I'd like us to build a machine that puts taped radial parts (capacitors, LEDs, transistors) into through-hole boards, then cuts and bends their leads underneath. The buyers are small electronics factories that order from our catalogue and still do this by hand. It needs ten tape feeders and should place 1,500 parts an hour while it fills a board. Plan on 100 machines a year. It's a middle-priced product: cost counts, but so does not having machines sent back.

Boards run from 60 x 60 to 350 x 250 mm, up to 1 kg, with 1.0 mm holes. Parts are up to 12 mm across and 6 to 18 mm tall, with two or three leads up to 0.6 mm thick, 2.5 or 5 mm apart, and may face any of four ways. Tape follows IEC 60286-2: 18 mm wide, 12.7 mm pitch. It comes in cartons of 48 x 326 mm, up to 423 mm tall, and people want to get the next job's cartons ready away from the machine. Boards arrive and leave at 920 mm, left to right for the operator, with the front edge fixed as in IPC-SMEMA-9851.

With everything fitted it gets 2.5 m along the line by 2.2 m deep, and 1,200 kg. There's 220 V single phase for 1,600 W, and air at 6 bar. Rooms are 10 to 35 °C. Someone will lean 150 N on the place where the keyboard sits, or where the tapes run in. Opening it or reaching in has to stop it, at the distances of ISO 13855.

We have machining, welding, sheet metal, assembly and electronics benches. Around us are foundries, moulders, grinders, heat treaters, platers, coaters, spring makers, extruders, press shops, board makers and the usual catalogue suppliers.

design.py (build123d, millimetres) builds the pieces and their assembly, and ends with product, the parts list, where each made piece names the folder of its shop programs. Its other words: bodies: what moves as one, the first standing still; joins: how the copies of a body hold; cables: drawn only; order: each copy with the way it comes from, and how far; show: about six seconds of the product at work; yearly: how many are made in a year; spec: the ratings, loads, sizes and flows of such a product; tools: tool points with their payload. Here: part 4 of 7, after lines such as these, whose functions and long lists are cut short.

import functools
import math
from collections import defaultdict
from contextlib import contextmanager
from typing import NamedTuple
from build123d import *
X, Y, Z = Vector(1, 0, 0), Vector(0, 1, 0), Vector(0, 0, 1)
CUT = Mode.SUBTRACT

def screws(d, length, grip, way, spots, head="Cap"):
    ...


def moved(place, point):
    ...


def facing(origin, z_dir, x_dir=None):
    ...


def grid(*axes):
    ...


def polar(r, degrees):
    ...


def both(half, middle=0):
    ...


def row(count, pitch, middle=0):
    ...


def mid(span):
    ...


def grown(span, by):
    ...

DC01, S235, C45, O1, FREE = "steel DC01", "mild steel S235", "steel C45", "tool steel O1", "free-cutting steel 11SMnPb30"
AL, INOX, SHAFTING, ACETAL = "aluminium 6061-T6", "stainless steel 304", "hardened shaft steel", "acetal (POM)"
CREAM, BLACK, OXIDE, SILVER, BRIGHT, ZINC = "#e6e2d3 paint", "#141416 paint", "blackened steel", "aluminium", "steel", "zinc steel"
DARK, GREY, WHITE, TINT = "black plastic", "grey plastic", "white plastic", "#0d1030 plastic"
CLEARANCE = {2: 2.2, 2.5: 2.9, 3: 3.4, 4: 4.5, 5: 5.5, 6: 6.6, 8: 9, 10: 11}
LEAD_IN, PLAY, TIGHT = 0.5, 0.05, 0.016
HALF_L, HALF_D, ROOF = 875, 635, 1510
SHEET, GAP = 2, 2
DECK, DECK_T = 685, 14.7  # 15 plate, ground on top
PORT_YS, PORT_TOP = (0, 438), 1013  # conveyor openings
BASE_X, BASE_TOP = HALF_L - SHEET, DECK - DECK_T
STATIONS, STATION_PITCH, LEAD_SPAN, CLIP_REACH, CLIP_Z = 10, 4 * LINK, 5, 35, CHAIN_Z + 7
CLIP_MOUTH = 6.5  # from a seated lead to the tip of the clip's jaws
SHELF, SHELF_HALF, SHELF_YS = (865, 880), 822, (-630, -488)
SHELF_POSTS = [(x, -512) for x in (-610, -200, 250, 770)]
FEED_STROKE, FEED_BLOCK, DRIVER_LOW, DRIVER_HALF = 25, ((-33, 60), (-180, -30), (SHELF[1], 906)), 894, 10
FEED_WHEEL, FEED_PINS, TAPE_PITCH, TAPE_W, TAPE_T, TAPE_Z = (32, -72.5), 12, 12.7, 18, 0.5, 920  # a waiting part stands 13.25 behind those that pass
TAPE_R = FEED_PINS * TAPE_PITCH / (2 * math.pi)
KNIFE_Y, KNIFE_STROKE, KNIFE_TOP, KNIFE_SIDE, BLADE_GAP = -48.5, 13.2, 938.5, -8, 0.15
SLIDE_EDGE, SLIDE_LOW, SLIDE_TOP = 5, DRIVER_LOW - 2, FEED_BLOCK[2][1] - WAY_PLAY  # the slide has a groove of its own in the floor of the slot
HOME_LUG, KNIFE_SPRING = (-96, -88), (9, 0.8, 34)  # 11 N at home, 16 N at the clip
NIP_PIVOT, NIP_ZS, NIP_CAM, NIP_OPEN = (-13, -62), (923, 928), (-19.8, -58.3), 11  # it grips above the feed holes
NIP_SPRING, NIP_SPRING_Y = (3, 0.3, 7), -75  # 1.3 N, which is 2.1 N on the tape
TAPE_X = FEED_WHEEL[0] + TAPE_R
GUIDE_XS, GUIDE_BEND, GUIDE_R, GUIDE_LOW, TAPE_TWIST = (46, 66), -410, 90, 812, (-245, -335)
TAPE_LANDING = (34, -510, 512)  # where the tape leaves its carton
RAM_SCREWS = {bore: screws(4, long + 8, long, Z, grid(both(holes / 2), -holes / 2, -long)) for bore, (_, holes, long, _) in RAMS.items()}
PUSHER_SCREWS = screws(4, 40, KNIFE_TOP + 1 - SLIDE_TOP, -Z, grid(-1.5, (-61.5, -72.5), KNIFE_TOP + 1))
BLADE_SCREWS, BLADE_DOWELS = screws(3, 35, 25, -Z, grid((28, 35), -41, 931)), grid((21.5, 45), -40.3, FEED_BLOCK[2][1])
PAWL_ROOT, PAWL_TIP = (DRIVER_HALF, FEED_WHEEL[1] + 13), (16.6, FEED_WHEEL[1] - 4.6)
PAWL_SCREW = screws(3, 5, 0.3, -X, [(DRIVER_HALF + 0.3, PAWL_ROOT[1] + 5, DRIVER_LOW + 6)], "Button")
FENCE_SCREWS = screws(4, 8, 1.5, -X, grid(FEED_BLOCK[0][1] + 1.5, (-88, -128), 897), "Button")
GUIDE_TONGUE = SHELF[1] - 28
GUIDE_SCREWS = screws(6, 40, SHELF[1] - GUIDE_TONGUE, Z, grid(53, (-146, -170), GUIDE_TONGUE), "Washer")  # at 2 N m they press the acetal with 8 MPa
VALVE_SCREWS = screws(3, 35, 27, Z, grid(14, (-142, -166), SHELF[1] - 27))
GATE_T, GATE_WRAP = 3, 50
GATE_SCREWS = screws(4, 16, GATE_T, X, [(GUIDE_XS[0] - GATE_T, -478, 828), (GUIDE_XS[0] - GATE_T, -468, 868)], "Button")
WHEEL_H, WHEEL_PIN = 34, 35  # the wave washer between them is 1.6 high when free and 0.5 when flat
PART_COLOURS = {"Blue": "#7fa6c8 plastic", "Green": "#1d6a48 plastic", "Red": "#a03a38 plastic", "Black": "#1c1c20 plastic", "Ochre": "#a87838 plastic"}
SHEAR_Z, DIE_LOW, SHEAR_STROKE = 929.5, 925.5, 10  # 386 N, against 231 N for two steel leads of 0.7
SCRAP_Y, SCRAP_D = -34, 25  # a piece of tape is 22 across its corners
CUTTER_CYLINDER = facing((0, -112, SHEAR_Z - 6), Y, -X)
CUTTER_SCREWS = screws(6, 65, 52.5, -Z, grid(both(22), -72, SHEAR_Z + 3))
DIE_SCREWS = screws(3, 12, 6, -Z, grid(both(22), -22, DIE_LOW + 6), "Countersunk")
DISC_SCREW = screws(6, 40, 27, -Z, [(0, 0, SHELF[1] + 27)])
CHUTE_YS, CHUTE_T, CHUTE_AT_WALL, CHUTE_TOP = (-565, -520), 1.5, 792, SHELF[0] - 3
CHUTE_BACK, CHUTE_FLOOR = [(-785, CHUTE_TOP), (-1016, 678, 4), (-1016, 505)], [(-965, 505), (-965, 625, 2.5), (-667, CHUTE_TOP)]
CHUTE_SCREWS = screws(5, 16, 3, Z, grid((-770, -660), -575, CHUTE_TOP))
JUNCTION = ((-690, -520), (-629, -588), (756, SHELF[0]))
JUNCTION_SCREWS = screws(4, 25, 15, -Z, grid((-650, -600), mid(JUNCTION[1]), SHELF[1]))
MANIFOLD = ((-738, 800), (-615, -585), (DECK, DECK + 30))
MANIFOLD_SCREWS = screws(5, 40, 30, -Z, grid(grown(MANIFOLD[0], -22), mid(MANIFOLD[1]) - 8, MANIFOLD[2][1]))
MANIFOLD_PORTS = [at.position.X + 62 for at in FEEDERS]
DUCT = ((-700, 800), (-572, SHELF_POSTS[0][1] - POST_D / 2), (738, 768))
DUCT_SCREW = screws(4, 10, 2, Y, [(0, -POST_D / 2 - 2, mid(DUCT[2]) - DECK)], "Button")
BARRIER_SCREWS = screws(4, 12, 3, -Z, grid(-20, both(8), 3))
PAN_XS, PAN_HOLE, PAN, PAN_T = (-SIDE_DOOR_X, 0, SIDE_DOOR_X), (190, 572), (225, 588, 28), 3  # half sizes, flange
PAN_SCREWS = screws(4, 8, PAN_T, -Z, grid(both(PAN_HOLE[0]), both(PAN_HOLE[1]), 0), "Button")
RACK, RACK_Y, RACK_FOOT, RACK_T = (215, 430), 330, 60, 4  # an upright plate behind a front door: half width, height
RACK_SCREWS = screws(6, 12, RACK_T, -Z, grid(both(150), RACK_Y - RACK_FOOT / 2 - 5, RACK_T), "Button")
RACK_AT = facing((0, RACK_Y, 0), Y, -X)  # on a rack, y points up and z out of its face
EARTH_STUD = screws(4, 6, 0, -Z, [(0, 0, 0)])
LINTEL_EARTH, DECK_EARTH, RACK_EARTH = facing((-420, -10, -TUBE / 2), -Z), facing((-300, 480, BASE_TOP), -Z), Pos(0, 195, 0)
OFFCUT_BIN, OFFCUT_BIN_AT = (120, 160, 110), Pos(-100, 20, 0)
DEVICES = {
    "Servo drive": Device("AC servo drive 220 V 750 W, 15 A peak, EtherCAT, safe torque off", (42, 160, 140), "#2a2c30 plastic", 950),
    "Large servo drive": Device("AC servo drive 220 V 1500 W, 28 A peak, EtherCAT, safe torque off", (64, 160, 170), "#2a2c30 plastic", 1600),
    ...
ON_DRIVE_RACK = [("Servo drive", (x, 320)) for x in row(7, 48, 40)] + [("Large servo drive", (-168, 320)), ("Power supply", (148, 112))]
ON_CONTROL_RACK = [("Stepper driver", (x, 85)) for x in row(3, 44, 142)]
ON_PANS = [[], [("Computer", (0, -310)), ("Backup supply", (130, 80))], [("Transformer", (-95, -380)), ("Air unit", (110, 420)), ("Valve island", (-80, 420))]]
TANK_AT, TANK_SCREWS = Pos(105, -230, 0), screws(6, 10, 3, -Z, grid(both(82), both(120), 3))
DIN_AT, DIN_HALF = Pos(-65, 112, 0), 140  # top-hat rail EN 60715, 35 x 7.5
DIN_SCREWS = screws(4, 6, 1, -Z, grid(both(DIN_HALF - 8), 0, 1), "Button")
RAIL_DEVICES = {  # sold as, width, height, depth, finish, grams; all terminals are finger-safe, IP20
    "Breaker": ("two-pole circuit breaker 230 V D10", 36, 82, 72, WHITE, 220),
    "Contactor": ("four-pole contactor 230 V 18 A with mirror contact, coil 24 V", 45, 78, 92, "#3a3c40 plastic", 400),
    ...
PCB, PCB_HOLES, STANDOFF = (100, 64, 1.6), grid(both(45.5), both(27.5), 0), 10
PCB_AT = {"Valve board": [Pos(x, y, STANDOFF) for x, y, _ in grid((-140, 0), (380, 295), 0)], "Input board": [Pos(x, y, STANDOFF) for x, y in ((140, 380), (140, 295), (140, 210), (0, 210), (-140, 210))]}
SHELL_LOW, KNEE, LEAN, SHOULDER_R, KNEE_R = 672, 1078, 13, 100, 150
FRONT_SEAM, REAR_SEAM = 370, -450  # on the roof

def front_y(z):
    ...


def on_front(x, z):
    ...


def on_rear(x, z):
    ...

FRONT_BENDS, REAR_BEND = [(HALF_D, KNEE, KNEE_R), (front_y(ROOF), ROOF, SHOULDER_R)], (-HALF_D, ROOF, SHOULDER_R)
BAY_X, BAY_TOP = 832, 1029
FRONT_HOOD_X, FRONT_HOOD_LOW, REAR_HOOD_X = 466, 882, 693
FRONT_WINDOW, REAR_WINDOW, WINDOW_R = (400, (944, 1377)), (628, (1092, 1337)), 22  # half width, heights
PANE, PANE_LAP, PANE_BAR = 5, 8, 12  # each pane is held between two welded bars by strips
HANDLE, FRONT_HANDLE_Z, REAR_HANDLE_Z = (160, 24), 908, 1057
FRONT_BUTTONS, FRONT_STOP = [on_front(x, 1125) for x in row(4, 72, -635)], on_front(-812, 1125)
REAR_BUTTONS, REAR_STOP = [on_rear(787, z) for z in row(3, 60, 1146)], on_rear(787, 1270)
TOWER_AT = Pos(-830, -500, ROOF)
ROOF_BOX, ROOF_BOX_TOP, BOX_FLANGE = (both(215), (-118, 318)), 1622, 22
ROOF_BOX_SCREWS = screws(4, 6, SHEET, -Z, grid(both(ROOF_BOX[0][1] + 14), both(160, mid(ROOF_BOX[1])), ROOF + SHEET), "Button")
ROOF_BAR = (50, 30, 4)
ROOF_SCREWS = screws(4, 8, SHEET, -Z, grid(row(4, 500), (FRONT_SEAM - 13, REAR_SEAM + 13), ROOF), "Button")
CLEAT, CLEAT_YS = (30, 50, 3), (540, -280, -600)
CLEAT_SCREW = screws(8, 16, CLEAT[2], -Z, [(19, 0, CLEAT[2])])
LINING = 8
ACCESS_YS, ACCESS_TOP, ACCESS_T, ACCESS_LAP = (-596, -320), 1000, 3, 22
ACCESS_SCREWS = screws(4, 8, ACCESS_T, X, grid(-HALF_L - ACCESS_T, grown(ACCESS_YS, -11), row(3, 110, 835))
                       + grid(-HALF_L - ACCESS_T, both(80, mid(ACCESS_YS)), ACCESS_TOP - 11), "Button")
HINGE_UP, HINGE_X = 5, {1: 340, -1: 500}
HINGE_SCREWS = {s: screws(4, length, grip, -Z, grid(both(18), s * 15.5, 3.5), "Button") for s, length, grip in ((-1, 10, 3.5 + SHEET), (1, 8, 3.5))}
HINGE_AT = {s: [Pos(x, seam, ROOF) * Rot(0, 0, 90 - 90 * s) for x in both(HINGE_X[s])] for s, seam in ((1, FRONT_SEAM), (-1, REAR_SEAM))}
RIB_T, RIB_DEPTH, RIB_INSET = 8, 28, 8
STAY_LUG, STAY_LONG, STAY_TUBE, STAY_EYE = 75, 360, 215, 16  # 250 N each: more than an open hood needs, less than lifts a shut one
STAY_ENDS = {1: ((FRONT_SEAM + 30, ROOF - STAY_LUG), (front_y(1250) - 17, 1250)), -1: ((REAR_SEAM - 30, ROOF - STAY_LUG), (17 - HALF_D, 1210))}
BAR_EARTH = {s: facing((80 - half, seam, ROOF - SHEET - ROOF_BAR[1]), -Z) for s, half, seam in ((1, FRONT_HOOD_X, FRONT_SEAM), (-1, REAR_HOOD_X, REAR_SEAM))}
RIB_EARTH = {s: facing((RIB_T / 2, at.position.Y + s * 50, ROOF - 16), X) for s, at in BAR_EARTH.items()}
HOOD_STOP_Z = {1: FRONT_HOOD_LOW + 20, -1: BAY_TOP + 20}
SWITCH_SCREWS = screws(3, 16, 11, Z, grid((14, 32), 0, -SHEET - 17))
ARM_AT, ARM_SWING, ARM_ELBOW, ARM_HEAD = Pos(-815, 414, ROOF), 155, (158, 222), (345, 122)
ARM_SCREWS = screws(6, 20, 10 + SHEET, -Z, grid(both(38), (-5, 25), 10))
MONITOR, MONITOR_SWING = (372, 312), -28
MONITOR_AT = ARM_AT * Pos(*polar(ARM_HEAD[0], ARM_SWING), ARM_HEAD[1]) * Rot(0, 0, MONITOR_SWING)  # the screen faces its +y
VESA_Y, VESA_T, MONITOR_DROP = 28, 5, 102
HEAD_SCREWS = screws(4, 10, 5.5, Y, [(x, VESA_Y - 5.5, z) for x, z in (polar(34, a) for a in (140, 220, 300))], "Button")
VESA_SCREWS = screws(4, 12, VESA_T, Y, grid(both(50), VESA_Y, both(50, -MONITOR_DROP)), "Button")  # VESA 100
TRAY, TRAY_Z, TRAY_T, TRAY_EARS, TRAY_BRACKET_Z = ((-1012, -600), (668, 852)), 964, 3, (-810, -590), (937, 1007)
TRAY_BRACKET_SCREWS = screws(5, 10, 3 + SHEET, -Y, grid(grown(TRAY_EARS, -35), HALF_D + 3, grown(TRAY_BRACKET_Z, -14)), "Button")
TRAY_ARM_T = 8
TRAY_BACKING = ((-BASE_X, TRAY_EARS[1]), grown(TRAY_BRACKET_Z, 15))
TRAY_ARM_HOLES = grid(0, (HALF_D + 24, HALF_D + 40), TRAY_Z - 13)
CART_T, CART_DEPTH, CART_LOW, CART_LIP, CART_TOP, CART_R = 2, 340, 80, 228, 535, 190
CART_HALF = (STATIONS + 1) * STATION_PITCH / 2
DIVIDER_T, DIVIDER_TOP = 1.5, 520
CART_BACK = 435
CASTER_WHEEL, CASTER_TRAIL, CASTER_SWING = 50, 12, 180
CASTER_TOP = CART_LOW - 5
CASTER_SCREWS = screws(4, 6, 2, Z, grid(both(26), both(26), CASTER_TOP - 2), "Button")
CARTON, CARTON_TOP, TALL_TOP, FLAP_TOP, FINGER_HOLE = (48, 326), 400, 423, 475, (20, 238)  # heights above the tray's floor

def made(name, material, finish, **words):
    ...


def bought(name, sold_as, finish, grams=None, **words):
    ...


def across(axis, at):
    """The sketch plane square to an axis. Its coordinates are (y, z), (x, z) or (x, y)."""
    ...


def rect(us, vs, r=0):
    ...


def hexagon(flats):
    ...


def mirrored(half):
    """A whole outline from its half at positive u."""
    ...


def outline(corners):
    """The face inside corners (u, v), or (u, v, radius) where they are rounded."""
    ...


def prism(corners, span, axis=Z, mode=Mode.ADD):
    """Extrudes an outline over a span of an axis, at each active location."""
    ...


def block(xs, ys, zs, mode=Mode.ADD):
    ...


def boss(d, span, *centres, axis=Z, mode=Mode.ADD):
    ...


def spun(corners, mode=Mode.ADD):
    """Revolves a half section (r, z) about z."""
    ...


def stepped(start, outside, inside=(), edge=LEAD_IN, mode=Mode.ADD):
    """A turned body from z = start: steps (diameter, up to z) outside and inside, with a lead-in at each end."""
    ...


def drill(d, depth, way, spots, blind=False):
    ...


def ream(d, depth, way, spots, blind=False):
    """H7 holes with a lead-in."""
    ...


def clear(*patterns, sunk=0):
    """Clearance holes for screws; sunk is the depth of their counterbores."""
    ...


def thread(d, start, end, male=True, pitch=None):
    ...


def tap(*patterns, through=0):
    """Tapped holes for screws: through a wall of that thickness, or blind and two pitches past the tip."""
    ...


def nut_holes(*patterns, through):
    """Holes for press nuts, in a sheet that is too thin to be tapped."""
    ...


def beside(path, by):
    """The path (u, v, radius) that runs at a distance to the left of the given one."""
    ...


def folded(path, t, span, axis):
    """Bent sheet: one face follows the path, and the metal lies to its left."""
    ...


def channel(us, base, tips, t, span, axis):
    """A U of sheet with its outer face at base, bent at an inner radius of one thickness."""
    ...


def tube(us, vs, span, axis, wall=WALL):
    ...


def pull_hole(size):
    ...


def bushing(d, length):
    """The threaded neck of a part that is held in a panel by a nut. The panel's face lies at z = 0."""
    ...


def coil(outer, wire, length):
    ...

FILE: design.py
@made("Knife spring", "spring steel", BRIGHT)
def make_knife_spring():
    return coil(*KNIFE_SPRING)


@made("Feed pawl", "stainless spring steel 301", BRIGHT, flexible=True)
def make_feed_pawl():
    with BuildPart() as p:
        folded([(PAWL_ROOT[0], PAWL_ROOT[1] + 9), (*PAWL_ROOT, 3), PAWL_TIP], 0.3, both(4, DRIVER_LOW + 6), Z)
        clear(PAWL_SCREW)
    return p.part


@made("Feed wheel", "alloy steel 42CrMo4", BRIGHT)
def make_feed_wheel():
    pitch, top = 360 / FEED_PINS, DRIVER_LOW + WHEEL_H
    with BuildPart() as p:
        prism([corner for k in range(FEED_PINS) for corner in ((*polar(18, k * pitch + 17), 0.3), (*polar(14, k * pitch + 47), 1.6))], (DRIVER_LOW, DRIVER_LOW + 13))  # ratchet
        boss(2 * TAPE_R - TAPE_T, (DRIVER_LOW + 13, top))
        fillet(p.faces().filter_by(Axis.Z).sort_by(Axis.Z)[1].inner_wires()[0].edges(), 0.6)
        with BuildSketch(Plane.XY.offset(TAPE_Z)) as pins:
            Circle(TAPE_R - TAPE_T / 2)
            with PolarLocations(0, FEED_PINS):
                Polygon((20, -2.2), (TAPE_R + 2, -0.8), (TAPE_R + 2, 0.8), (20, 2.2), align=None)
            fillet(pins.vertices().filter_by(lambda v: math.hypot(v.X, v.Y) < TAPE_R), 1.6)
        extrude(amount=1.2, both=True)
        ream(8, top - DRIVER_LOW, Z, [(0, 0, DRIVER_LOW)])
    return p.part


@bought("Wave washer", "curved spring washer DIN 137 A8, 0.5 thick, 1.6 free", BRIGHT, 0.6, material="spring steel", flexible=True)
def make_wave_washer():
    with BuildPart() as p:
        stepped(0, [(15, WHEEL_PIN - WHEEL_H)], [(8.4, WHEEL_PIN - WHEEL_H)], edge=0)
    return p.part


@made("Feed knife", O1, BRIGHT)
def make_feed_knife():
    """Shears one pitch of tape against the fixed blade, and carries it into the clip: on its ledge, and nipped to its face."""
    flank, rear, ledge, (x, y) = TAPE_PITCH / 2, -79, TAPE_Z - TAPE_W / 2 - 0.2, NIP_PIVOT
    back = [(KNIFE_SIDE, rear, 2), (4.8, rear, 2), (4.8, -60.5, 3.5), (flank, -54.5)]
    with BuildPart() as p:
        prism(back + [(flank, KNIFE_Y - 0.3), (5.2, KNIFE_Y - 0.55, 3.5), (3, KNIFE_Y), (KNIFE_SIDE, KNIFE_Y, 0.5)], (SLIDE_TOP, KNIFE_TOP))  # the edge is raked 12 degrees
        block(both(10), (KNIFE_Y - CLIP_MOUTH, 0), (CLIP_Z + 2.5, KNIFE_TOP), CUT)  # the clip's jaws enter here
        prism(back + [(flank, KNIFE_Y + 1.5), (KNIFE_SIDE, KNIFE_Y + 1.5)], (SLIDE_TOP, ledge))
        prism([(KNIFE_SIDE, rear), (0, rear), (0, KNIFE_Y), (KNIFE_SIDE, KNIFE_Y), (x - 4, y + 4, 2), (x - 4, y - 4, 2)], (ledge, NIP_ZS[0]))
        clear(PUSHER_SCREWS._replace(grip=KNIFE_TOP - SLIDE_TOP).at(Pos(0, 0, -1)))
        tap(screws(3, 6, 0, -Z, [(x, y, NIP_ZS[0])]))
        drill(NIP_SPRING[0] + 0.2, 1, X, [(KNIFE_SIDE, NIP_SPRING_Y, mid(NIP_ZS))], blind=True)
    return p.part


@made("Lead pusher", INOX, "stainless steel")
def make_lead_pusher():
    """Backs the leads above the clip, as the knife does below it."""
    with BuildPart() as p:
        prism(rect((KNIFE_SIDE, 4.8), (-79, KNIFE_Y), 1), (KNIFE_TOP, KNIFE_TOP + 1))
        clear(PUSHER_SCREWS)
    return p.part

@made("Tape nipper", "alloy steel 42CrMo4", BRIGHT)
def make_tape_nipper():
    """The tape slides in under its nose. Once the clip has the leads, its heel runs onto a pin, and the nose stays aside until it is back past the tape."""
    nose = [(-10, -51.5, 1.6), (-10, -47.7, 1.6), (-5, KNIFE_Y + 0.42, 0.5), (-4.1, -47.2, 0.2), (-5.4, -46.5), (-13, -45.6, 2)]
    heel = [(-17.2, -59, 3), (-17.6, -66.6, 1.6), (-19.1, -68.9), (-19.9, -73.4), (-19.9, -78, 1), (-13, -78, 1), (-13, -69, 3.5)]
    with BuildPart() as p:
        prism(nose + heel + [(-9, -65, 3), (-9, -58, 1.6), (KNIFE_SIDE, -55), (KNIFE_SIDE, -53.5)], (NIP_ZS[0], NIP_ZS[1] - 0.1))
        ream(4, 4.9, Z, [(*NIP_PIVOT, NIP_ZS[0])])
        drill(NIP_SPRING[0] + 0.2, 1, -X, [(KNIFE_SIDE + 2 - NIP_SPRING[2], NIP_SPRING_Y, mid(NIP_ZS))], blind=True)
    return p.part


@made("Nipper spring", "spring steel", BRIGHT)
def make_nipper_spring():
    return coil(*NIP_SPRING)


@made("Fixed blade", O1, BRIGHT)
def make_fixed_blade():
    x, y = TAPE_PITCH / 2 + BLADE_GAP, FEED_WHEEL[1] + TAPE_R + 0.6
    near, (far_x, far_y, foot) = BLADE_DOWELS
    with BuildPart() as p:
        prism([(x, y), (20, y + 2), (36, y + 2), (41, y + 4, 3.5), (49, y + 4, 1), (49, -36.6, 1), (x + 1.5, -36.6)], (FEED_BLOCK[2][1], 931))
        prism(rect(both(2, far_x), both(1.51, far_y), 1.4), (foot, foot + 7), mode=CUT)  # a slot for the farther dowel
        clear(BLADE_SCREWS)
        ream(3.02, 7, Z, [near], blind=True)  # the nearer dowel takes 480 N of the cylinder's 295
    return p.part


@made("Tape fence", INOX, "stainless steel")
def make_tape_fence():
    x, r = FEED_BLOCK[0][1] + 1.5, FEED_BLOCK[0][1] + 1.5 - FEED_WHEEL[0]
    with BuildPart() as p:
        corner = Vector(x, FEED_WHEEL[1] + r * math.tan(math.radians(30)))
        folded([(x, -176), (corner.X, corner.Y, r), tuple(corner + Vector(*polar(20, 150)))[:2]], 1.5, (890, 928), Z)
        block((0, x), (FEED_WHEEL[1] - 8, 0), (890, FEED_BLOCK[2][1] + 2), CUT)
        clear(FENCE_SCREWS)
    return p.part


@made("Tape guide", ACETAL, "#101012 plastic")
def make_tape_guide():
    top, end, rear = TAPE_Z - TAPE_T / 2, GUIDE_BEND - GUIDE_R + TAPE_T / 2, FEED_BLOCK[1][0] - 1
    with BuildPart() as p:
        prism([(-136, GUIDE_TONGUE), (-136, SHELF[1]), (rear, SHELF[1]), (rear, 908), (TAPE_TWIST[1] + 5, 908), (TAPE_TWIST[1] - 25, top), (end, top, GUIDE_R - TAPE_T / 2),
               (end, GUIDE_LOW, 6), (end + 42, GUIDE_LOW, 6), (end + 42, SHELF[0], 40), (-260, SHELF[0], 40), (-200, GUIDE_TONGUE, 40)], GUIDE_XS, X)
        clear(GUIDE_SCREWS)
        tap(GATE_SCREWS, through=GUIDE_XS[1] - GUIDE_XS[0])
    return p.part


@made("Tape gate", "ABS", "#4a4e5a plastic")
def make_tape_gate():
    """Keeps the tape on the curve of its guide."""
    r, (x, tip) = GUIDE_R + 3, GUIDE_XS
    y, z = GUIDE_BEND - r, TAPE_Z - GUIDE_R
    leg, draft = r * math.tan(math.radians(GATE_WRAP / 2)), 0.4
    curve = [(y, GUIDE_LOW + 2), (y, z + leg, r), tuple(Vector(y, z + leg) + Vector(*polar(leg + 2, 90 - GATE_WRAP)))[:2]]
    wall = across(Z, z) * outline([(x, y - GATE_T), (tip, y - GATE_T + draft), (tip, y - draft), (x, y)])
    with BuildPart() as p:
        prism([*beside(curve, GATE_T + 1), (y + 54, 890, 3), (y + 37, GUIDE_LOW + 2, 3)], (x - GATE_T, x), X)
        revolve(wall, Axis((0, GUIDE_BEND, z), -X), GATE_WRAP)
        extrude(wall, z - GUIDE_LOW - 4, -Z)
        boss(CLEARANCE[4], (x - GATE_T, x), *[(at.Y, at.Z) for at, _ in GATE_SCREWS.seats], axis=X, mode=CUT)
    return p.part


@bought("Feeder valve", "5/2 solenoid air valve 24 V 2.5 W", SILVER, 120)
def make_feeder_valve():
    with BuildPart() as p:
        block(both(9, 14), (-190, -134), (SHELF[1] - 27, SHELF[1]))
        block(both(11, 14), (-232, -190), (SHELF[1] - 34, SHELF[1] - 4))  # coil
        boss(11, (SHELF[1] - 42, SHELF[1] - 27), (14, -154))  # push-in fittings
        boss(8, (SHELF[1] - 42, SHELF[1] - 27), (9.5, -180), (18.5, -180))
        clear(VALVE_SCREWS)
    return p.part


@bought("Feeder lamp", "LED indicator lamp 24 V, M6 stud", "red plastic", 5)
def make_feeder_lamp():
    with BuildPart() as p:
        spun([(0, -10), (3, -10), (3, 0), (5.5, 0), (5.5, 13), (3, 16), (0, 16)])
        thread(6, (0, 0, 0), (0, 0, -10))
    return p.part


@bought("Tape sensor", "reflex light sensor 24 V with lamp output, M6 stud", DARK, 12)
def make_tape_sensor():
    """Looks at the leads in the tape, and lights the feeder's lamp when none come."""
    with BuildPart() as p:
        stepped(-10, [(6, 0), (11, 30)])
        boss(5, (4.5, 6), (0, 25), axis=X, mode=CUT)
        thread(6, (0, 0, 0), (0, 0, -10))
    return p.part


def tape_frames():
    """Places along a tape, from the wheel to the carton, at double pitch, and closer where it hangs: z runs along the leads."""
    upright = [Pos(TAPE_X, y, TAPE_Z) for y in row(7, 2 * TAPE_PITCH, -156)]
    level = [facing((TAPE_X, y, TAPE_Z), X, -Z) for y in row(3, 2 * TAPE_PITCH, -370)]
    curve = [facing((TAPE_X, GUIDE_BEND - s, TAPE_Z - GUIDE_R + c), X, (0, s, -c)) for c, s in (polar(GUIDE_R, a) for a in range(10, 91, 16))]
    top, fall = Vector(TAPE_X, GUIDE_BEND - GUIDE_R, GUIDE_LOW - 10), Vector(TAPE_LANDING) - Vector(TAPE_X, GUIDE_BEND - GUIDE_R, GUIDE_LOW - 10)
    return upright + level + curve + [facing(top + fall * (k / 18), X, Y) for k in range(1, 18)]


def tape_band(low, high):
    """The band of a tape between two distances from its line of holes."""
    t, end = TAPE_T / 2, GUIDE_BEND - GUIDE_R

    def slice_at(at):
        return (at * Plane.XZ.location * outline(rect(both(t), (low, high)))).outer_wire()
    front = FEED_WHEEL[1] + TAPE_R + t
    folded([(TAPE_X + t, TAPE_TWIST[0]), (TAPE_X + t, front, TAPE_R + t), (TAPE_PITCH / 2, front)], TAPE_T, (TAPE_Z + low, TAPE_Z + high), Z)
    add(Solid.make_loft([slice_at(Pos(TAPE_X, TAPE_TWIST[0] + (TAPE_TWIST[1] - TAPE_TWIST[0]) * k / 6, TAPE_Z) * Rot(0, 15 * k, 0)) for k in range(7)], ruled=True))
    folded([(TAPE_TWIST[1], TAPE_Z + t), (end - t, TAPE_Z + t, GUIDE_R + t), (end - t, GUIDE_LOW - 10)], TAPE_T, (TAPE_X + low, TAPE_X + high), X)
    for top, foot in ((Vector(TAPE_X, end, GUIDE_LOW - 10), Vector(TAPE_LANDING)), (Vector(TAPE_LANDING), Vector(TAPE_LANDING) - Z * 70)):
        add(Solid.extrude(Pos(top) * outline(rect((low, high), both(t))), foot - top))


@bought("Tape", "carrier tape IEC 60286-2, 18 wide", "#efd6bb paint", 8, material="card", prop=True)
def make_tape():
    with BuildPart() as p:
        tape_band(-TAPE_W / 2, TAPE_W / 2)
        boss(2 * TAPE_R + 6, both(2, TAPE_Z), FEED_WHEEL, mode=CUT)
    return p.part


@functools.cache
def taped_parts(colour):
    @bought(f"{colour} parts", f"{colour.lower()} radial parts on their adhesive tape", PART_COLOURS[colour], 25, material="card", prop=True)
    def make_parts():
        with BuildPart() as p:
            tape_band(TAPE_W / 2, TAPE_W / 2 + 2)
            with Locations(*tape_frames()):
                stepped(TAPE_W / 2 + 1, [(1.6, 19), (7, 28)], edge=0)
        return p.part
    return make_parts


@made("Cutter housing", C45, OXIDE)
def make_cutter_housing():
    with BuildPart() as p:
        prism(rect(both(32), (-112, -12), 2), (SHELF[1], SHEAR_Z))
        block(both(32), (-42, -12), (DIE_LOW, SHEAR_Z), CUT)
        block(both(DRIVER_HALF), (-112, -12), (SHEAR_Z - 12, SHEAR_Z), CUT)
        block(both(32), (-46, -29), (908, SHEAR_Z), CUT)  # the pieces of tape pass here
        drill(SCRAP_D, 908 - SHELF[1], Z, [(0, SCRAP_Y, SHELF[1])], blind=True)  # and drop through here
        clear(CUTTER_SCREWS)
        tap(RAM_SCREWS[32].at(CUTTER_CYLINDER), DIE_SCREWS)
    return p.part


@made("Cutter blade", O1, BRIGHT)
def make_cutter_blade():
    with BuildPart() as p:
        prism([(-102, SHEAR_Z - 12), (-46, SHEAR_Z - 12), (-41, SHEAR_Z - PLAY), (-102, SHEAR_Z - PLAY)], both(DRIVER_HALF - PLAY), X)
        tap(screws(6, 10, 0, Y, [(0, -102, SHEAR_Z - 6)]))
    return p.part


@made("Cutter die", O1, BRIGHT)
def make_cutter_die():
    with BuildPart() as p:
        block(both(30), (-34.4, -14), (DIE_LOW, DIE_LOW + 6))
        prism(rect(both(DRIVER_HALF + 4), (DIE_LOW - 5, SHEAR_Z + PLAY), 3.3), (-35, -14), Y, CUT)
        clear(DIE_SCREWS)
    return p.part


@made("Cutter cover", S235, OXIDE)
def make_cutter_cover():
    with BuildPart() as p:
        prism(rect(both(32), (-111, -39), 2), (SHEAR_Z, SHEAR_Z + 3))
        clear(CUTTER_SCREWS)
    return p.part


@made("Levelling disc", C45, BRIGHT)
def make_levelling_disc():
    with BuildPart() as p:
        top, head = SHEAR_Z - 0.2, SHELF[1] + DISC_SCREW.grip
        spun([(3.3, SHELF[1]), (9.5, SHELF[1]), (10, SHELF[1] + 0.5), (10, top - 8), (22, top - 8), (22, top - 4), (15, top), (5.5, top), (5.5, head), (3.3, head)])
    return p.part


@made("Chute side", INOX, "stainless steel")
def make_chute_side():
    with BuildPart() as p:
        prism(CHUTE_BACK + CHUTE_FLOOR, (0, CHUTE_T), Y)
    return p.part


def chute_strip(path, end):
    path = list(path)
    path[end] = tuple(Vector(*path[end]) + (Vector(*path[1][:2]) - Vector(*path[end])).normalized() * 3)[:2]
    with BuildPart() as p:
        folded(path, CHUTE_T, grown(CHUTE_YS, -CHUTE_T), Y)
    return p.part


@made("Chute back", INOX, "stainless steel")
def make_chute_back():
    return chute_strip(CHUTE_BACK, 0)


@made("Chute floor", INOX, "stainless steel")
def make_chute_floor():
    return chute_strip(CHUTE_FLOOR, -1)


@made("Chute flange", INOX, "stainless steel")
def make_chute_flange():
    with BuildPart() as p:
        mouth = (CHUTE_BACK[0][0], CHUTE_FLOOR[-1][0])
        prism(rect(grown(mouth, 18), grown(CHUTE_YS, 19), 4), (CHUTE_TOP, SHELF[0]))
        prism(rect(grown(mouth, -10), grown(CHUTE_YS, -4), 3), (CHUTE_TOP, SHELF[0]), mode=CUT)
        clear(CHUTE_SCREWS)
    return p.part


@bought("Junction box", "junction box 170 x 110 x 40 with 48 terminals", "#eeeef2 plastic", 450)
def make_junction_box():
    with BuildPart() as p:
        prism(rect(JUNCTION[0], JUNCTION[2], 4), JUNCTION[1], Y)
        tap(JUNCTION_SCREWS)
    return p.part


@made("Manifold", "aluminium 6063-T6", "#e4e6ea paint")
def make_manifold():
    y, z = mid(MANIFOLD[1]), mid(MANIFOLD[2])
    with BuildPart() as p:
        block(*MANIFOLD)
        boss(8.5, MANIFOLD[0], (y + 6, z), axis=X, mode=CUT)
        clear(MANIFOLD_SCREWS)
        tap(screws(8, 8, 0, -Z, grid(MANIFOLD_PORTS, y + 6, MANIFOLD[2][1])), through=15)
        for x, way in zip(MANIFOLD[0], (X, -X)):
            tap(screws(10, 8, 0, way, [(x, y + 6, z)]), through=12)
    return p.part


@functools.cache
def air_fitting(d):
    @bought(f"Air fitting M{d}", f"push-in air fitting M{d}", "chrome", d)
    def make_air_fitting():
        with BuildPart() as p:
            stepped(-7, [(d, 0), (d + 4, 18)], [(d - 4, 4), (d - 1.9, 18)], edge=0.3)
            thread(d, (0, 0, 0), (0, 0, -7))
        return p.part
    return make_air_fitting


@bought("Cable duct", "slotted PVC cable duct 40 x 30", "#8a8c90 plastic", material="PVC")
def make_cable_duct():
    with BuildPart() as p:
        block(*DUCT)
        block(DUCT[0], grown(DUCT[1], -2), (DUCT[2][0] + 2, DUCT[2][1]), CUT)
        boss(10, (DUCT[1][0], DUCT[1][0] + 2), *[(x, mid(DUCT[2])) for x, _ in SHELF_POSTS], axis=Y, mode=CUT)
        clear(DUCT_SCREW.at(*[Pos(*spot, DECK) for spot in SHELF_POSTS]))
    return p.part


@bought("Bay curtain", "safety light curtain 24 V, type 4, 14 mm resolution, fixed blanking, on its stand", BLACK, 190)
def make_bay_curtain():
    """Its field fills the opening from the shelf to the hood; the beams that the feeders shade are blanked."""
    high = BAY_TOP - SHELF[1] - 2
    with BuildPart() as p:
        block((-28, 12), both(16), (0, 3))
        prism(rect(both(12), both(16), 3), (3, high))
        block((11, 12), both(6), (6, high - 3), CUT)
        clear(BARRIER_SCREWS)
    return p.part


# ---- Electrics and air
@functools.cache
def device(name):
    d = DEVICES[name]

    @bought(name, d.sold_as, d.finish, d.grams)
    def make_device():
        wide, long, high = d.size
        with BuildPart() as p:
            prism(rect(both(wide / 2), both(long / 2), 3), (0, high))
            block(both(wide / 2 - 3), both(long / 2 + 16), (0, 3))
            with Locations(grid(0, row(3, long / 3.5), 0)):
                block(both(wide / 4), both(long / 11), (high, high + 8))  # sockets
            clear(d.screws)
        return p.part
    return make_device


def device_screws(devices):
    return [DEVICES[name].screws.at(Pos(*spot)) for name, spot in devices]


def pan_fixings(k):
    return [RACK_SCREWS if PAN_XS[k] <= 0 else TANK_SCREWS.at(TANK_AT), *device_screws(ON_PANS[k])]


def floor_pan(k):
    with BuildPart() as p:
        channel(both(PAN[0]), -PAN_T, PAN[2], PAN_T, both(PAN[1]), Y)
        clear(PAN_SCREWS)
        nut_holes(*pan_fixings(k), through=PAN_T)
    return p.part


@made("Right pan", DC01, ZINC)
def make_right_pan():
    return floor_pan(0)


@made("Middle pan", DC01, ZINC)
def make_middle_pan():
    return floor_pan(1)


@made("Left pan", DC01, ZINC)
def make_left_pan():
    return floor_pan(2)


def rack(*tapped):
    with BuildPart() as p:
        folded([(RACK_Y - RACK_FOOT, 0), (RACK_Y, 0, 2 * RACK_T), (RACK_Y, RACK[1])], RACK_T, both(RACK[0]), X)
        tap(*[s.at(RACK_AT) for s in tapped], through=RACK_T)
        clear(RACK_SCREWS)
    return p.part


@made("Drive rack", S235, ZINC)
def make_drive_rack():
    return rack(DIN_SCREWS.at(DIN_AT), EARTH_STUD.at(RACK_EARTH), *device_screws(ON_DRIVE_RACK))


@made("Control rack", S235, ZINC)
def make_control_rack():
    return rack(DIN_SCREWS.at(DIN_AT), screws(3, 16, STANDOFF, -Z, PCB_HOLES).at(*PCB_AT["Valve board"], *PCB_AT["Input board"]), *device_screws(ON_CONTROL_RACK))


@bought("DIN rail", "top-hat rail EN 60715, 35 x 7.5", ZINC, material=DC01)
def make_din_rail():
    with BuildPart() as p:
        folded([(-17.5, 6.5), (-13.5, 6.5), (-13.5, 0), (13.5, 0), (13.5, 6.5), (17.5, 6.5)], 1, both(DIN_HALF), X)
        clear(DIN_SCREWS)
    return p.part


@functools.cache
def rail_device(name):
    sold_as, wide, high, deep, finish, grams = RAIL_DEVICES[name]

    @bought(name, f"{sold_as}, with rail clip", finish, grams)
    def make_rail_device():
        with BuildPart() as p:
            prism(mirrored([(17.5, 7.5), (17.5, 6.5), (16, 6.5), (16, 3), (high / 2, 3), (high / 2, 0.7 * deep), (high / 3.6, 0.7 * deep), (high / 3.6, deep)]), both(wide / 2), X)
        return p.part
    return make_rail_device


@bought("Air tank", "air receiver 10 l, 10 bar, with safety valve and drain", "#2458a8 paint", 5500)
def make_air_tank():
    with BuildPart() as p:
        with Locations(facing((0, -240, 115), Y)):
            spun([(0, 0), (74, 0, 55), (74, 480, 55), (0, 480)])
        with Locations(grid(0, both(120), 0)):
            prism(mirrored([(92, 0), (92, 3), (50, 3), (50, 70)]), both(14), Y)
        clear(TANK_SCREWS)
    return p.part


@bought("Offcut bin", "lidded plastic box 2 l with filter vent", GREY, material="PP")
def make_offcut_bin():
    wide, long, high = OFFCUT_BIN
    with BuildPart() as p:
        prism(rect(both(wide / 2), both(long / 2), 10), (0, high))
        prism(rect(both(wide / 2 - 2), both(long / 2 - 2), 8), (2, high - 2), mode=CUT)
        boss(22.4, (high - 2, high), mode=CUT)
        boss(3, (high - 2, high), *grid(row(4, 8), row(3, 8, 55), 0), mode=CUT)  # the air leaves through a filter pad
    return p.part


@bought("Offcut ejector", "in-line vacuum conveyor for 12 mm hose, bore 10, 40 l/min of air", SILVER, 60)
def make_offcut_ejector():
    with BuildPart() as p:
        stepped(-12, [(22.45, 0), (32, 30), (18, 50)], [(10, 35), (12.1, 50)])
    return p.part


def circuit_board():
    with BuildPart() as p:
        block(both(PCB[0] / 2), both(PCB[1] / 2), (0, PCB[2]))
        boss(3.2, (0, PCB[2]), *PCB_HOLES, mode=CUT)
    return p.part


@made("Valve board", "FR4", "green plastic")
def make_valve_board():
    return circuit_board()


@made("Input board", "FR4", "green plastic")
def make_input_board():
    return circuit_board()


@bought("Board spacer", "hexagon spacer M3 x 10, male and female", "brass", 2)
def make_board_spacer():
    with BuildPart() as p:
        prism(hexagon(5.5), (-STANDOFF, 0))
        boss(3, (-STANDOFF - 5, -STANDOFF))
        thread(3, (0, 0, -STANDOFF), (0, 0, -STANDOFF - 5))
        tap(screws(3, 5, 0, -Z, [(0, 0, 0)]))
    return p.part


# ---- Upper shell
def port(ys, top, low, r):
    """An opening that is open at the bottom, as part of an outline that runs toward +y."""
    return [(ys[0], low), (ys[0], top, r), (ys[1], top, r), (ys[1], low)]


def end_wall(*openings):
    with BuildPart() as p:
        prism([(-HALF_D, SHELL_LOW), *openings, *port(PORT_YS, PORT_TOP, SHELL_LOW, 25), (HALF_D, SHELL_LOW), *FRONT_BENDS, REAR_BEND], (0, SHEET), X)
        if openings:
            nut_holes(ACCESS_SCREWS.at(Pos(HALF_L, 0, 0)), through=SHEET)
    return p.part


@made("Left end wall", DC01, CREAM)
def make_left_end_wall():
    return end_wall()


@made("Right end wall", DC01, CREAM)
def make_right_end_wall():
    return end_wall(*port(grown(ACCESS_YS, -ACCESS_LAP), ACCESS_TOP - ACCESS_LAP, SHELL_LOW, 8))


def button_holes(buttons, large):
    for at, d in [(at, 16) for at in buttons] + [(large, 22)]:
        with Locations(at):
            boss(d + 0.4, (-SHEET, 0), mode=CUT)


@made("Front skin", DC01, CREAM)
def make_front_skin():
    with BuildPart() as p:
        folded([(HALF_D, SHELL_LOW), *FRONT_BENDS, (FRONT_SEAM + 0.5, ROOF)], SHEET, both(BASE_X), X)
        block(both(FRONT_HOOD_X + GAP), (0, HALF_D), (FRONT_HOOD_LOW - GAP, ROOF), CUT)
        button_holes(FRONT_BUTTONS, FRONT_STOP)
        with Locations(ARM_AT):
            boss(20, (-SHEET, 0), (0, 10), mode=CUT)
        clear(ARM_SCREWS.at(ARM_AT), TRAY_BRACKET_SCREWS)
    return p.part


def rear_cheek(side):
    with BuildPart() as p:
        folded([(REAR_SEAM - 0.5, ROOF), REAR_BEND, (-HALF_D, SHELL_LOW)], SHEET, (side * (REAR_HOOD_X + GAP), side * BASE_X), X)
        block(both(BAY_X), (-HALF_D, 0), (SHELL_LOW, BAY_TOP), CUT)
        if side > 0:
            button_holes(REAR_BUTTONS, REAR_STOP)
        else:
            button_holes([], TOWER_AT)
    return p.part


@made("Left rear cheek", DC01, CREAM)
def make_left_rear_cheek():
    return rear_cheek(1)


@made("Right rear cheek", DC01, CREAM)
def make_right_rear_cheek():
    return rear_cheek(-1)


def roof_bar(side, seam):
    wide, high, wall = ROOF_BAR
    with BuildPart() as p:
        tube(both(wide / 2, seam), (ROOF - SHEET - high, ROOF - SHEET), both(BASE_X), X, wall)
        tap(ROOF_SCREWS._replace(seats=[s for s in ROOF_SCREWS.seats if s[0].Y * side > 0]), through=wall)
        tap(HINGE_SCREWS[-1].at(*HINGE_AT[side]), EARTH_STUD.at(BAR_EARTH[side]), through=wall)
        drill(10.5, wall, -Z, [at - Z * (3.5 + SHEET) for at, _ in HINGE_SCREWS[1].at(*HINGE_AT[side]).seats])  # room for the hood's press nuts
    return p.part


@made("Front roof bar", S235, CREAM)
def make_front_roof_bar():
    return roof_bar(1, FRONT_SEAM)


@made("Rear roof bar", S235, CREAM)
def make_rear_roof_bar():
    return roof_bar(-1, REAR_SEAM)


@made("Shell cleat", S235, BLACK)
def make_shell_cleat():
    with BuildPart() as p:
        folded([(0, CLEAT[0]), (0, 0, 2 * CLEAT[2]), (CLEAT[0] + 2, 0)], CLEAT[2], both(CLEAT[1] / 2), Y)
        clear(CLEAT_SCREW)
    return p.part


@made("Arm backing", S235, CREAM)
def make_arm_backing():
    with BuildPart() as p:
        prism(rect((-BASE_X - ARM_AT.position.X, 50), (FRONT_SEAM + ROOF_BAR[0] / 2 - ARM_AT.position.Y, 37), 4), (-SHEET - 6, -SHEET))
        boss(20, (-SHEET - 6, -SHEET), (0, 10), mode=CUT)
        tap(ARM_SCREWS, through=6)
    return p.part


@made("Stay lug", S235, CREAM)
def make_stay_lug():
    with BuildPart() as p:
        top = STAY_LUG - SHEET - ROOF_BAR[1]
        prism([(-46, top), (-8, -14, 12), (20, -14, 12), (-8, top)], both(RIB_T / 2), X)
        tap(screws(6, 8, 0, X, [(-RIB_T / 2, 0, 0)]), through=RIB_T)
    return p.part


@made("Hood stop", S235, CREAM)
def make_hood_stop():
    with BuildPart() as p:
        prism(rect((-20, 42), both(12), 3), (-SHEET - 6, -SHEET))
        tap(SWITCH_SCREWS, through=6)
    return p.part


@bought("Hood switch", "two-channel inductive safety switch 24 V, 6 mm range", "#d8b410 plastic", 40)
def make_hood_switch():
    with BuildPart() as p:
        block((-42, 38), both(10), (-SHEET - 17, -SHEET - 6))
        block((-42, -24), both(10), (-SHEET - 6, -SHEET - 3))  # its face looks past the stop, 3 from the hood
        clear(SWITCH_SCREWS)
    return p.part


def end_lining(*rear):
    low = DECK + CLEAT[0] + 2
    edge = beside([(HALF_D, low), *FRONT_BENDS, REAR_BEND, (-HALF_D, low)], 30)
    with BuildPart() as p:
        prism([*edge[:-1], *rear, *port(grown(PORT_YS, 2), PORT_TOP + 2, low, 27)], (0, LINING), X)
    return p.part


@made("Left lining", "foam", "#0c0c0c plastic")
def make_left_lining():
    ys = (CLEAT_YS[2] + CLEAT[1] / 2 + 2, CLEAT_YS[1] - CLEAT[1] / 2 - 2)
    return end_lining((30 - HALF_D, DECK + CLEAT[0] + 2), *port(ys, DECK + 1, DECK + CLEAT[0] + 2, 0))


@made("Right lining", "foam", "#0c0c0c plastic")
def make_right_lining():
    return end_lining((30 - HALF_D, ACCESS_TOP), (ACCESS_YS[1], ACCESS_TOP), (ACCESS_YS[1], DECK + CLEAT[0] + 2))


@made("Front lining", "foam", "#0c0c0c plastic")
def make_front_lining():
    with BuildPart() as p:
        inner, outer = FRONT_HOOD_X + 50, BASE_X - 2
        prism(mirrored([(outer, DECK + 2), (outer, KNEE - 20), (inner, KNEE - 20), (inner, FRONT_HOOD_LOW - 8)]), (HALF_D - SHEET - LINING, HALF_D - SHEET), Y)
        block(grown(TRAY_BACKING[0], 3), (0, HALF_D), grown(TRAY_BACKING[1], 3), CUT)
    return p.part


@made("Roof", DC01, CREAM)
def make_roof():
    with BuildPart() as p:
        block(both(BASE_X - 0.5), (REAR_SEAM + 0.5, FRONT_SEAM - 0.5), (ROOF - SHEET, ROOF))
        prism(rect(grown(ROOF_BOX[0], -10), grown(ROOF_BOX[1], -10), 10), (ROOF - SHEET, ROOF), mode=CUT)
        clear(ROOF_SCREWS, HINGE_SCREWS[-1].at(*HINGE_AT[1], *HINGE_AT[-1]))
        nut_holes(ROOF_BOX_SCREWS, through=SHEET)
    return p.part


BOX_HAT = [(ROOF_BOX[0][1], ROOF + SHEET, SHEET), (ROOF_BOX[0][1], ROOF_BOX_TOP, 6), (ROOF_BOX[0][0], ROOF_BOX_TOP, 6), (ROOF_BOX[0][0], ROOF + SHEET, SHEET)]


@made("Roof box", DC01, CREAM)
def make_roof_box():
    with BuildPart() as p:
        left, right = grown(ROOF_BOX[0], BOX_FLANGE)
        folded([(right, ROOF + SHEET), *BOX_HAT, (left, ROOF + SHEET)], SHEET, grown(ROOF_BOX[1], -SHEET), Y)
        clear(ROOF_BOX_SCREWS)
    return p.part


@made("Roof box end", DC01, CREAM)
def make_roof_box_end():
    with BuildPart() as p:
        prism([(ROOF_BOX[0][1], ROOF), *BOX_HAT[1:3], (ROOF_BOX[0][0], ROOF)], (0, SHEET), Y)
    return p.part


@made("Access panel", "acrylic", "#141a52 plastic")
def make_access_panel():
    with BuildPart() as p:
        notch = port(grown(CHUTE_YS, 3), CHUTE_AT_WALL + 4, SHELL_LOW, 3)
        prism([(ACCESS_YS[0], SHELL_LOW, 3), *notch, (ACCESS_YS[1], SHELL_LOW, 3), (ACCESS_YS[1], ACCESS_TOP, 3), (ACCESS_YS[0], ACCESS_TOP, 3)],
              (-HALF_L - ACCESS_T, -HALF_L), X)
        clear(ACCESS_SCREWS)
    return p.part


# ---- Hoods
def bar_places(window, on_face):
    """Below and above a pane, with y pointing away from it."""
    return [on_face(0, z) * Rot(0, 0, turn) * Pos(0, 0.8, -SHEET) for z, turn in zip(grown(window[1], PANE_LAP), (180, 0))]


def strip_screws(window):
    return screws(4, 6, SHEET, Z, grid(row(4, round((2 * window[0] - 60) / 3, -1)), PANE_BAR / 2, -PANE - SHEET), "Button")


@made("Front hood", DC01, CREAM)
def make_front_hood():
    half, (low, high) = FRONT_WINDOW
    with BuildPart() as p:
        folded([(HALF_D, FRONT_HOOD_LOW), *FRONT_BENDS, (FRONT_SEAM + 1, ROOF)], SHEET, both(FRONT_HOOD_X), X)
        with Locations(on_front(0, low)):
            prism(rect(both(half), (0, KNEE - low + 60), WINDOW_R), (-40, 5), mode=CUT)
        with Locations(on_front(0, high)):
            prism(rect(both(half), (KNEE - high - 60, 0), WINDOW_R), (-40, 5), mode=CUT)
        with Locations(on_front(0, FRONT_HANDLE_Z)):
            pull_hole(HANDLE)
        nut_holes(HINGE_SCREWS[1].at(*HINGE_AT[1]), through=SHEET)
    return p.part


@made("Rear hood", DC01, CREAM)
def make_rear_hood():
    with BuildPart() as p:
        folded([(REAR_SEAM - 1, ROOF), REAR_BEND, (-HALF_D, BAY_TOP)], SHEET, both(REAR_HOOD_X), X)
        prism(rect(both(REAR_WINDOW[0]), REAR_WINDOW[1], WINDOW_R), (-HALF_D, SHEET - HALF_D), Y, CUT)
        with Locations(on_rear(0, REAR_HANDLE_Z)):
            pull_hole(HANDLE)
        nut_holes(HINGE_SCREWS[1].at(*HINGE_AT[-1]), through=SHEET)
    return p.part


def hood_rib(side, path):
    with BuildPart() as p:
        folded(beside(path, SHEET), RIB_DEPTH, both(RIB_T / 2), X)
        tap(screws(6, 8, 0, X, [(-RIB_T / 2, *STAY_ENDS[side][1])]), EARTH_STUD.at(RIB_EARTH[side]), through=RIB_T)
    return p.part


@made("Front hood rib", S235, CREAM)
def make_front_hood_rib():
    return hood_rib(1, [(HALF_D, HOOD_STOP_Z[1] + 20), *FRONT_BENDS, (FRONT_SEAM + 32, ROOF)])


@made("Rear hood rib", S235, CREAM)
def make_rear_hood_rib():
    return hood_rib(-1, [(REAR_SEAM - 32, ROOF), REAR_BEND, (-HALF_D, HOOD_STOP_Z[-1] + 20)])


@made("Front window", "acrylic", TINT)
def make_front_window():
    low, high = grown(FRONT_WINDOW[1], PANE_LAP)
    with BuildPart() as p:
        folded(beside([(HALF_D, low), FRONT_BENDS[0], (front_y(high), high)], SHEET), PANE, both(FRONT_WINDOW[0] + PANE_LAP), X)
    return p.part


@made("Rear window", "acrylic", TINT)
def make_rear_window():
    with BuildPart() as p:
        prism(rect(both(REAR_WINDOW[0] + PANE_LAP), grown(REAR_WINDOW[1], PANE_LAP), 5), (SHEET - HALF_D, SHEET + PANE - HALF_D), Y)
    return p.part


def window_bar(window):
    with BuildPart() as p:
        half = window[0] + PANE_LAP + 0.3
        prism(mirrored([(half, 0), (half, -20), (half + 10, -20, 2), (half + 10, PANE_BAR, 2)]), (-PANE, 0))
        tap(strip_screws(window), through=PANE)
    return p.part


@made("Front window bar", S235, CREAM)
def make_front_window_bar():
    return window_bar(FRONT_WINDOW)


@made("Rear window bar", S235, CREAM)
def make_rear_window_bar():
    return window_bar(REAR_WINDOW)


def window_strip(window):
    with BuildPart() as p:
        prism(rect(both(window[0]), (-PANE_LAP, PANE_BAR), 2), (-PANE - SHEET, -PANE))
        clear(strip_screws(window))
    return p.part


@made("Front window strip", DC01, BLACK)
def make_front_window_strip():
    return window_strip(FRONT_WINDOW)


@made("Rear window strip", DC01, BLACK)
def make_rear_window_strip():
    return window_strip(REAR_WINDOW)


def hinge_leaf(side):
    prism(rect(both(30), (side * 5.5, side * 25)), (0, 3.5))
    for span in ([(-14.8, 14.8)] if side > 0 else [(-30, -15), (15, 30)]):
        boss(9.6, span, (0, HINGE_UP), axis=X)
        block(span, (0, side * 6), (0.4, 3.5))


@bought("Hinge fixed leaf", "butt hinge 60 x 50", CREAM, 50, material=INOX)
def make_hinge_fixed_leaf():
    with BuildPart() as p:
        hinge_leaf(-1)
        boss(5, both(15), (0, HINGE_UP), axis=X)
        clear(HINGE_SCREWS[-1])
    return p.part


@bought("Hinge moving leaf", "butt hinge 60 x 50", CREAM, 45, material=INOX)
def make_hinge_moving_leaf():
    with BuildPart() as p:
        hinge_leaf(1)
        boss(5.1, both(15), (0, HINGE_UP), axis=X, mode=CUT)
        clear(HINGE_SCREWS[1])
    return p.part


def stay_eye():
    boss(16, both(STAY_EYE / 2 - 0.1), axis=X)
    boss(8.05, both(STAY_EYE / 2), axis=X, mode=CUT)


@bought("Gas spring tube", "friction-stop gas spring 360 long, 250 N", BLACK, 170, material=S235)
def make_gas_spring_tube():
    with BuildPart() as p:
        stepped(5, [(8, 20), (15, STAY_TUBE)], edge=0)
        boss(12, (25, STAY_TUBE - 20), mode=CUT)
        boss(6.1, (STAY_TUBE - 20, STAY_TUBE), mode=CUT)
        stay_eye()
    return p.part


@bought("Gas spring rod", "friction-stop gas spring 360 long, 250 N", "chrome", 70, material=C45)
def make_gas_spring_rod():
    with BuildPart() as p:
        piston = STAY_TUBE - 20 - STAY_LONG
        stepped(piston - 10, [(11.9, piston), (6, -5)], edge=0)
        stay_eye()
    return p.part


# ---- Controls
@bought("Push button", "push button switch 16 mm, 24 V 1 A", "#55565a paint", 18)
def make_push_button():
    with BuildPart() as p:
        bushing(16, 34)
        stepped(0, [(21, 3), (13, 6)])
    return p.part

@bought("Emergency stop", "emergency stop switch 22 mm, two break contacts, 24 V 3 A", "#e8402c plastic", 60)
def make_emergency_stop():
    with BuildPart() as p:
        bushing(22, 45)
        spun([(0, 0), (22, 0), (22, 2), (14, 2), (14, 16), (20, 16), (20, 29, 7), (0, 29)])
    return p.part


@bought("Signal tower", "three-lamp LED signal tower 24 V 4 W, M22 foot", "#f0f0f8 plastic", 260)
def make_signal_tower():
    with BuildPart() as p:
        bushing(22, 14)
        stepped(0, [(44, 6), (34, 84), (43, 132), (41, 134), (43, 180), (41, 182), (43, 230)], edge=2)
    return p.part


@bought("Monitor arm", "jointed monitor arm for 8 kg, bolt-down foot", DARK, 2300, material="aluminium A380")
def make_monitor_arm():
    with BuildPart() as p:
        prism(rect(both(52), both(40), 12), (0, 10))
        boss(46, (10, 56))
        with Locations(Rot(0, 0, ARM_SWING)):
            folded(beside([(0, 52), (70, 150, 300), ARM_ELBOW], -19), 38, both(19), Y)
            folded(beside([ARM_ELBOW, (ARM_HEAD[0] - 45, ARM_HEAD[1] + 28), ARM_HEAD], -25), 50, both(21), Y)
            for d, (x, z) in ((88, ARM_ELBOW), (50, (0, 56))):
                boss(d, both(24), (x, z), axis=Y)
                with Locations([facing((x, 24 * side, z), Y * side) for side in (-1, 1)]):
                    stepped(-2, [(d - 24, 2)], edge=1.5)  # the joint's cap, with the socket of its friction screw
                    prism(hexagon(6), (-3, 2), mode=CUT)
        with Locations(ARM_AT.inverse() * MONITOR_AT):
            boss(44, (-28, VESA_Y - 5), axis=Y)
            boss(84, (VESA_Y - 5.5, VESA_Y), axis=Y)
            block(both(70), (VESA_Y, 90), both(60), CUT)
        prism([(2, 0), (18, 0), (18, 13), (30, 13), (30, 28), (2, 28, 8)], both(7), X, CUT)  # cable way
        clear(ARM_SCREWS, HEAD_SCREWS.at(ARM_AT.inverse() * MONITOR_AT))
    return p.part


@made("Monitor plate", S235, "#eceef4 paint")
def make_monitor_plate():
    with BuildPart() as p:
        prism(rect(both(66), (-MONITOR_DROP - 62, 50), 6), (VESA_Y, VESA_Y + VESA_T), Y)
        clear(VESA_SCREWS)
        tap(HEAD_SCREWS, through=VESA_T)
    return p.part


SCREEN = (both(169), (VESA_Y + VESA_T + 44, VESA_Y + VESA_T + 46), both(135, 3 - MONITOR_DROP))


@bought("Monitor", "17 inch monitor 24 V 20 W, VESA 100", "#1c1c20 plastic", 2400)
def make_monitor():
    back, (wide, high) = VESA_Y + VESA_T, MONITOR
    with BuildPart() as p:
        rims = [across(Y, y) * outline(rect(both(wide / 2 - inset), both(high / 2 - inset, -MONITOR_DROP), 12)) for y, inset in ((back, 55), (back + 28, 22))]
        add(Solid.make_loft([rim.outer_wire() for rim in rims], ruled=True))
        prism(rect(both(wide / 2), both(high / 2, -MONITOR_DROP), 8), (back + 28, back + 48), Y)
        block(SCREEN[0], (SCREEN[1][0], back + 48), SCREEN[2], CUT)
        block(both(125), (back, back + 28), (-MONITOR_DROP - 140, -MONITOR_DROP - 85), CUT)  # socket bay
        with Locations(grid((-95, -30, 30, 95), back + 18, -MONITOR_DROP - 100)):
            Box(34, 15, 30)
        tap(VESA_SCREWS)
    return p.part


@bought("Monitor screen", "17 inch monitor 24 V 20 W, VESA 100", "#1d5f78 plastic", 400)
def make_monitor_screen():
    with BuildPart() as p:
        block(*SCREEN)
    return p.part


@made("Tray bracket", S235, CREAM)
def make_tray_bracket():
    with BuildPart() as p:
        channel(TRAY_EARS, HALF_D, HALF_D + 50, 3, TRAY_BRACKET_Z, Z)
        boss(5.5, TRAY_EARS, *[hole[1:] for hole in TRAY_ARM_HOLES], axis=X, mode=CUT)
        clear(TRAY_BRACKET_SCREWS)
    return p.part


@made("Tray backing", S235, CREAM)
def make_tray_backing():
    with BuildPart() as p:
        block(TRAY_BACKING[0], (HALF_D - SHEET - 5, HALF_D - SHEET), TRAY_BACKING[1])
        tap(TRAY_BRACKET_SCREWS, through=5)
    return p.part


@made("Tray arm", S235, CREAM)
def make_tray_arm():
    with BuildPart() as p:
        top = TRAY_Z - TRAY_T
        prism([(HALF_D + 10, top), (HALF_D + 10, top - 20, 3), (HALF_D + 55, top - 20), (TRAY[1][1] - 15, top - 6), (TRAY[1][1] - 15, top)], (0, TRAY_ARM_T), X)
        tap(screws(5, 8, 0, X, TRAY_ARM_HOLES), through=TRAY_ARM_T)
    return p.part


@made("Keyboard tray", S235, "#d6d6d2 paint")
def make_keyboard_tray():
    with BuildPart() as p:
        channel((HALF_D + 53, TRAY[1][1]), TRAY_Z - TRAY_T, TRAY_Z + 11, TRAY_T, (TRAY[0][0], TRAY_EARS[1]), X)
    return p.part


@bought("Mouse", "mouse with USB cord", "#b8b8bc plastic", 90)
def make_mouse():
    with BuildPart() as p:
        prism([(-56, 0), (56, 0), (56, 14), (10, 48, 70), (-56, 16)], both(31), Y)
        prism(rect(both(55), both(30), 26), (0, 50), mode=Mode.INTERSECT)
    return p.part


# ---- Cart
@made("Cart tray", DC01, CREAM)
def make_cart_tray():
    with BuildPart() as p:
        folded([(-CART_DEPTH, CART_LIP), (-CART_DEPTH, CART_LOW, 2 * CART_T), (0, CART_LOW, 2 * CART_T), (0, CART_BACK)], CART_T, both(CART_HALF - CART_T), X)
    return p.part


@made("Caster pad", S235, CREAM)
def make_caster_pad():
    with BuildPart() as p:
        prism(rect(both(33), both(33), 6), (CASTER_TOP, CART_LOW))
        tap(CASTER_SCREWS, through=CART_LOW - CASTER_TOP)
    return p.part


@made("Cart cheek", DC01, CREAM)
def make_cart_cheek():
    with BuildPart() as p:
        prism([(-CART_DEPTH, CART_LOW, 4), (0, CART_LOW, 4), (0, CART_TOP, 4), (-CART_DEPTH, CART_TOP, CART_R)], both(CART_T / 2), X)
    return p.part


@made("Cart divider", DC01, CREAM)
def make_cart_divider():
    with BuildPart() as p:
        front, floor = CART_T - CART_DEPTH, CART_LOW + CART_T
        prism([(front, floor, 4), (-CART_T, floor, 4), (-CART_T, DIVIDER_TOP, 4), (front, DIVIDER_TOP, CART_R)], both(DIVIDER_T / 2), X)
    return p.part


@bought("Caster fork", "swivel caster 50 with brake, polyurethane wheel, 40 kg", OXIDE, 170, material=S235)
def make_caster_fork():
    with BuildPart() as p:
        prism(rect(both(33), both(33), 6), (CASTER_TOP - 2, CASTER_TOP))
        boss(48, (CART_LOW - 18, CASTER_TOP))
        with Locations(Rot(0, 0, CASTER_SWING)):
            for span in ((-17, -14), (14, 17)):
                prism([(-17, CART_LOW - 16), (CASTER_TRAIL - 6, 17, 6), (CASTER_TRAIL + 12, 17, 6), (17, CART_LOW - 16)], span, Y)
            prism([(15, 68), (15, 54), (30, 54), (56, 66), (56, 68)], both(12), Y)  # brake pedal
            boss(8, both(19), (CASTER_TRAIL, CASTER_WHEEL / 2), axis=Y)
        clear(CASTER_SCREWS)
    return p.part


@bought("Caster wheel", "swivel caster 50 with brake, polyurethane wheel, 40 kg", "#d8552c plastic", 70, material="PA6")
def make_caster_wheel():
    with BuildPart() as p:
        spun([(4.05, -13.8), (10, -13.8), (12, -12), (CASTER_WHEEL / 2, -12, 5), (CASTER_WHEEL / 2, 12, 5), (12, 12), (10, 13.8), (4.05, 13.8)])
    return p.part


def carton(top):
    block(both(CARTON[0] / 2), both(CARTON[1] / 2), (0, top))
    block(both(CARTON[0] / 2 - 1), (2 - CARTON[1] / 2, CARTON[1] / 2), (330, top), CUT)  # it is open; the folded tape fills the rest


@bought("Carton", "ammo-pack carton of taped parts", "#d9b08c paint", 900, material="card", prop=True)
def make_carton():
    with BuildPart() as p:
        carton(CARTON_TOP)
    return p.part


@bought("Holed carton", "ammo-pack carton of taped parts, with finger hole", "#d9b08c paint", 900, material="card", prop=True)
def make_holed_carton():
    with BuildPart() as p:
        carton(CARTON_TOP)
        boss(FINGER_HOLE[0], both(15, -CARTON[1] / 2), (0, FINGER_HOLE[1]), axis=Y, mode=CUT)
    return p.part


@bought("Tall carton", "large ammo-pack carton of taped parts", "#cfa47e paint", 1000, material="card", prop=True)
def make_tall_carton():
    (front, back), wall = both(CARTON[1] / 2), -CARTON[0] / 2
    with BuildPart() as p:
        carton(TALL_TOP)
        prism([(front, TALL_TOP), (back, TALL_TOP), (back, FLAP_TOP, 35), (front, FLAP_TOP, 35)], (wall, wall + 1), X)  # its lid stands up
    return p.part


# ---- Assembly. Each fit_ function places copies in the order in which they go together.
PLACES, BODIES, JOINS, ORDER, MOTION = defaultdict(list), {"frame": []}, [], [], defaultdict(list)
UNITS = [(Pos(), "frame", ORDER)]


def here(point):
    return [round(v, 4) for v in moved(UNITS[-1][0], point)]
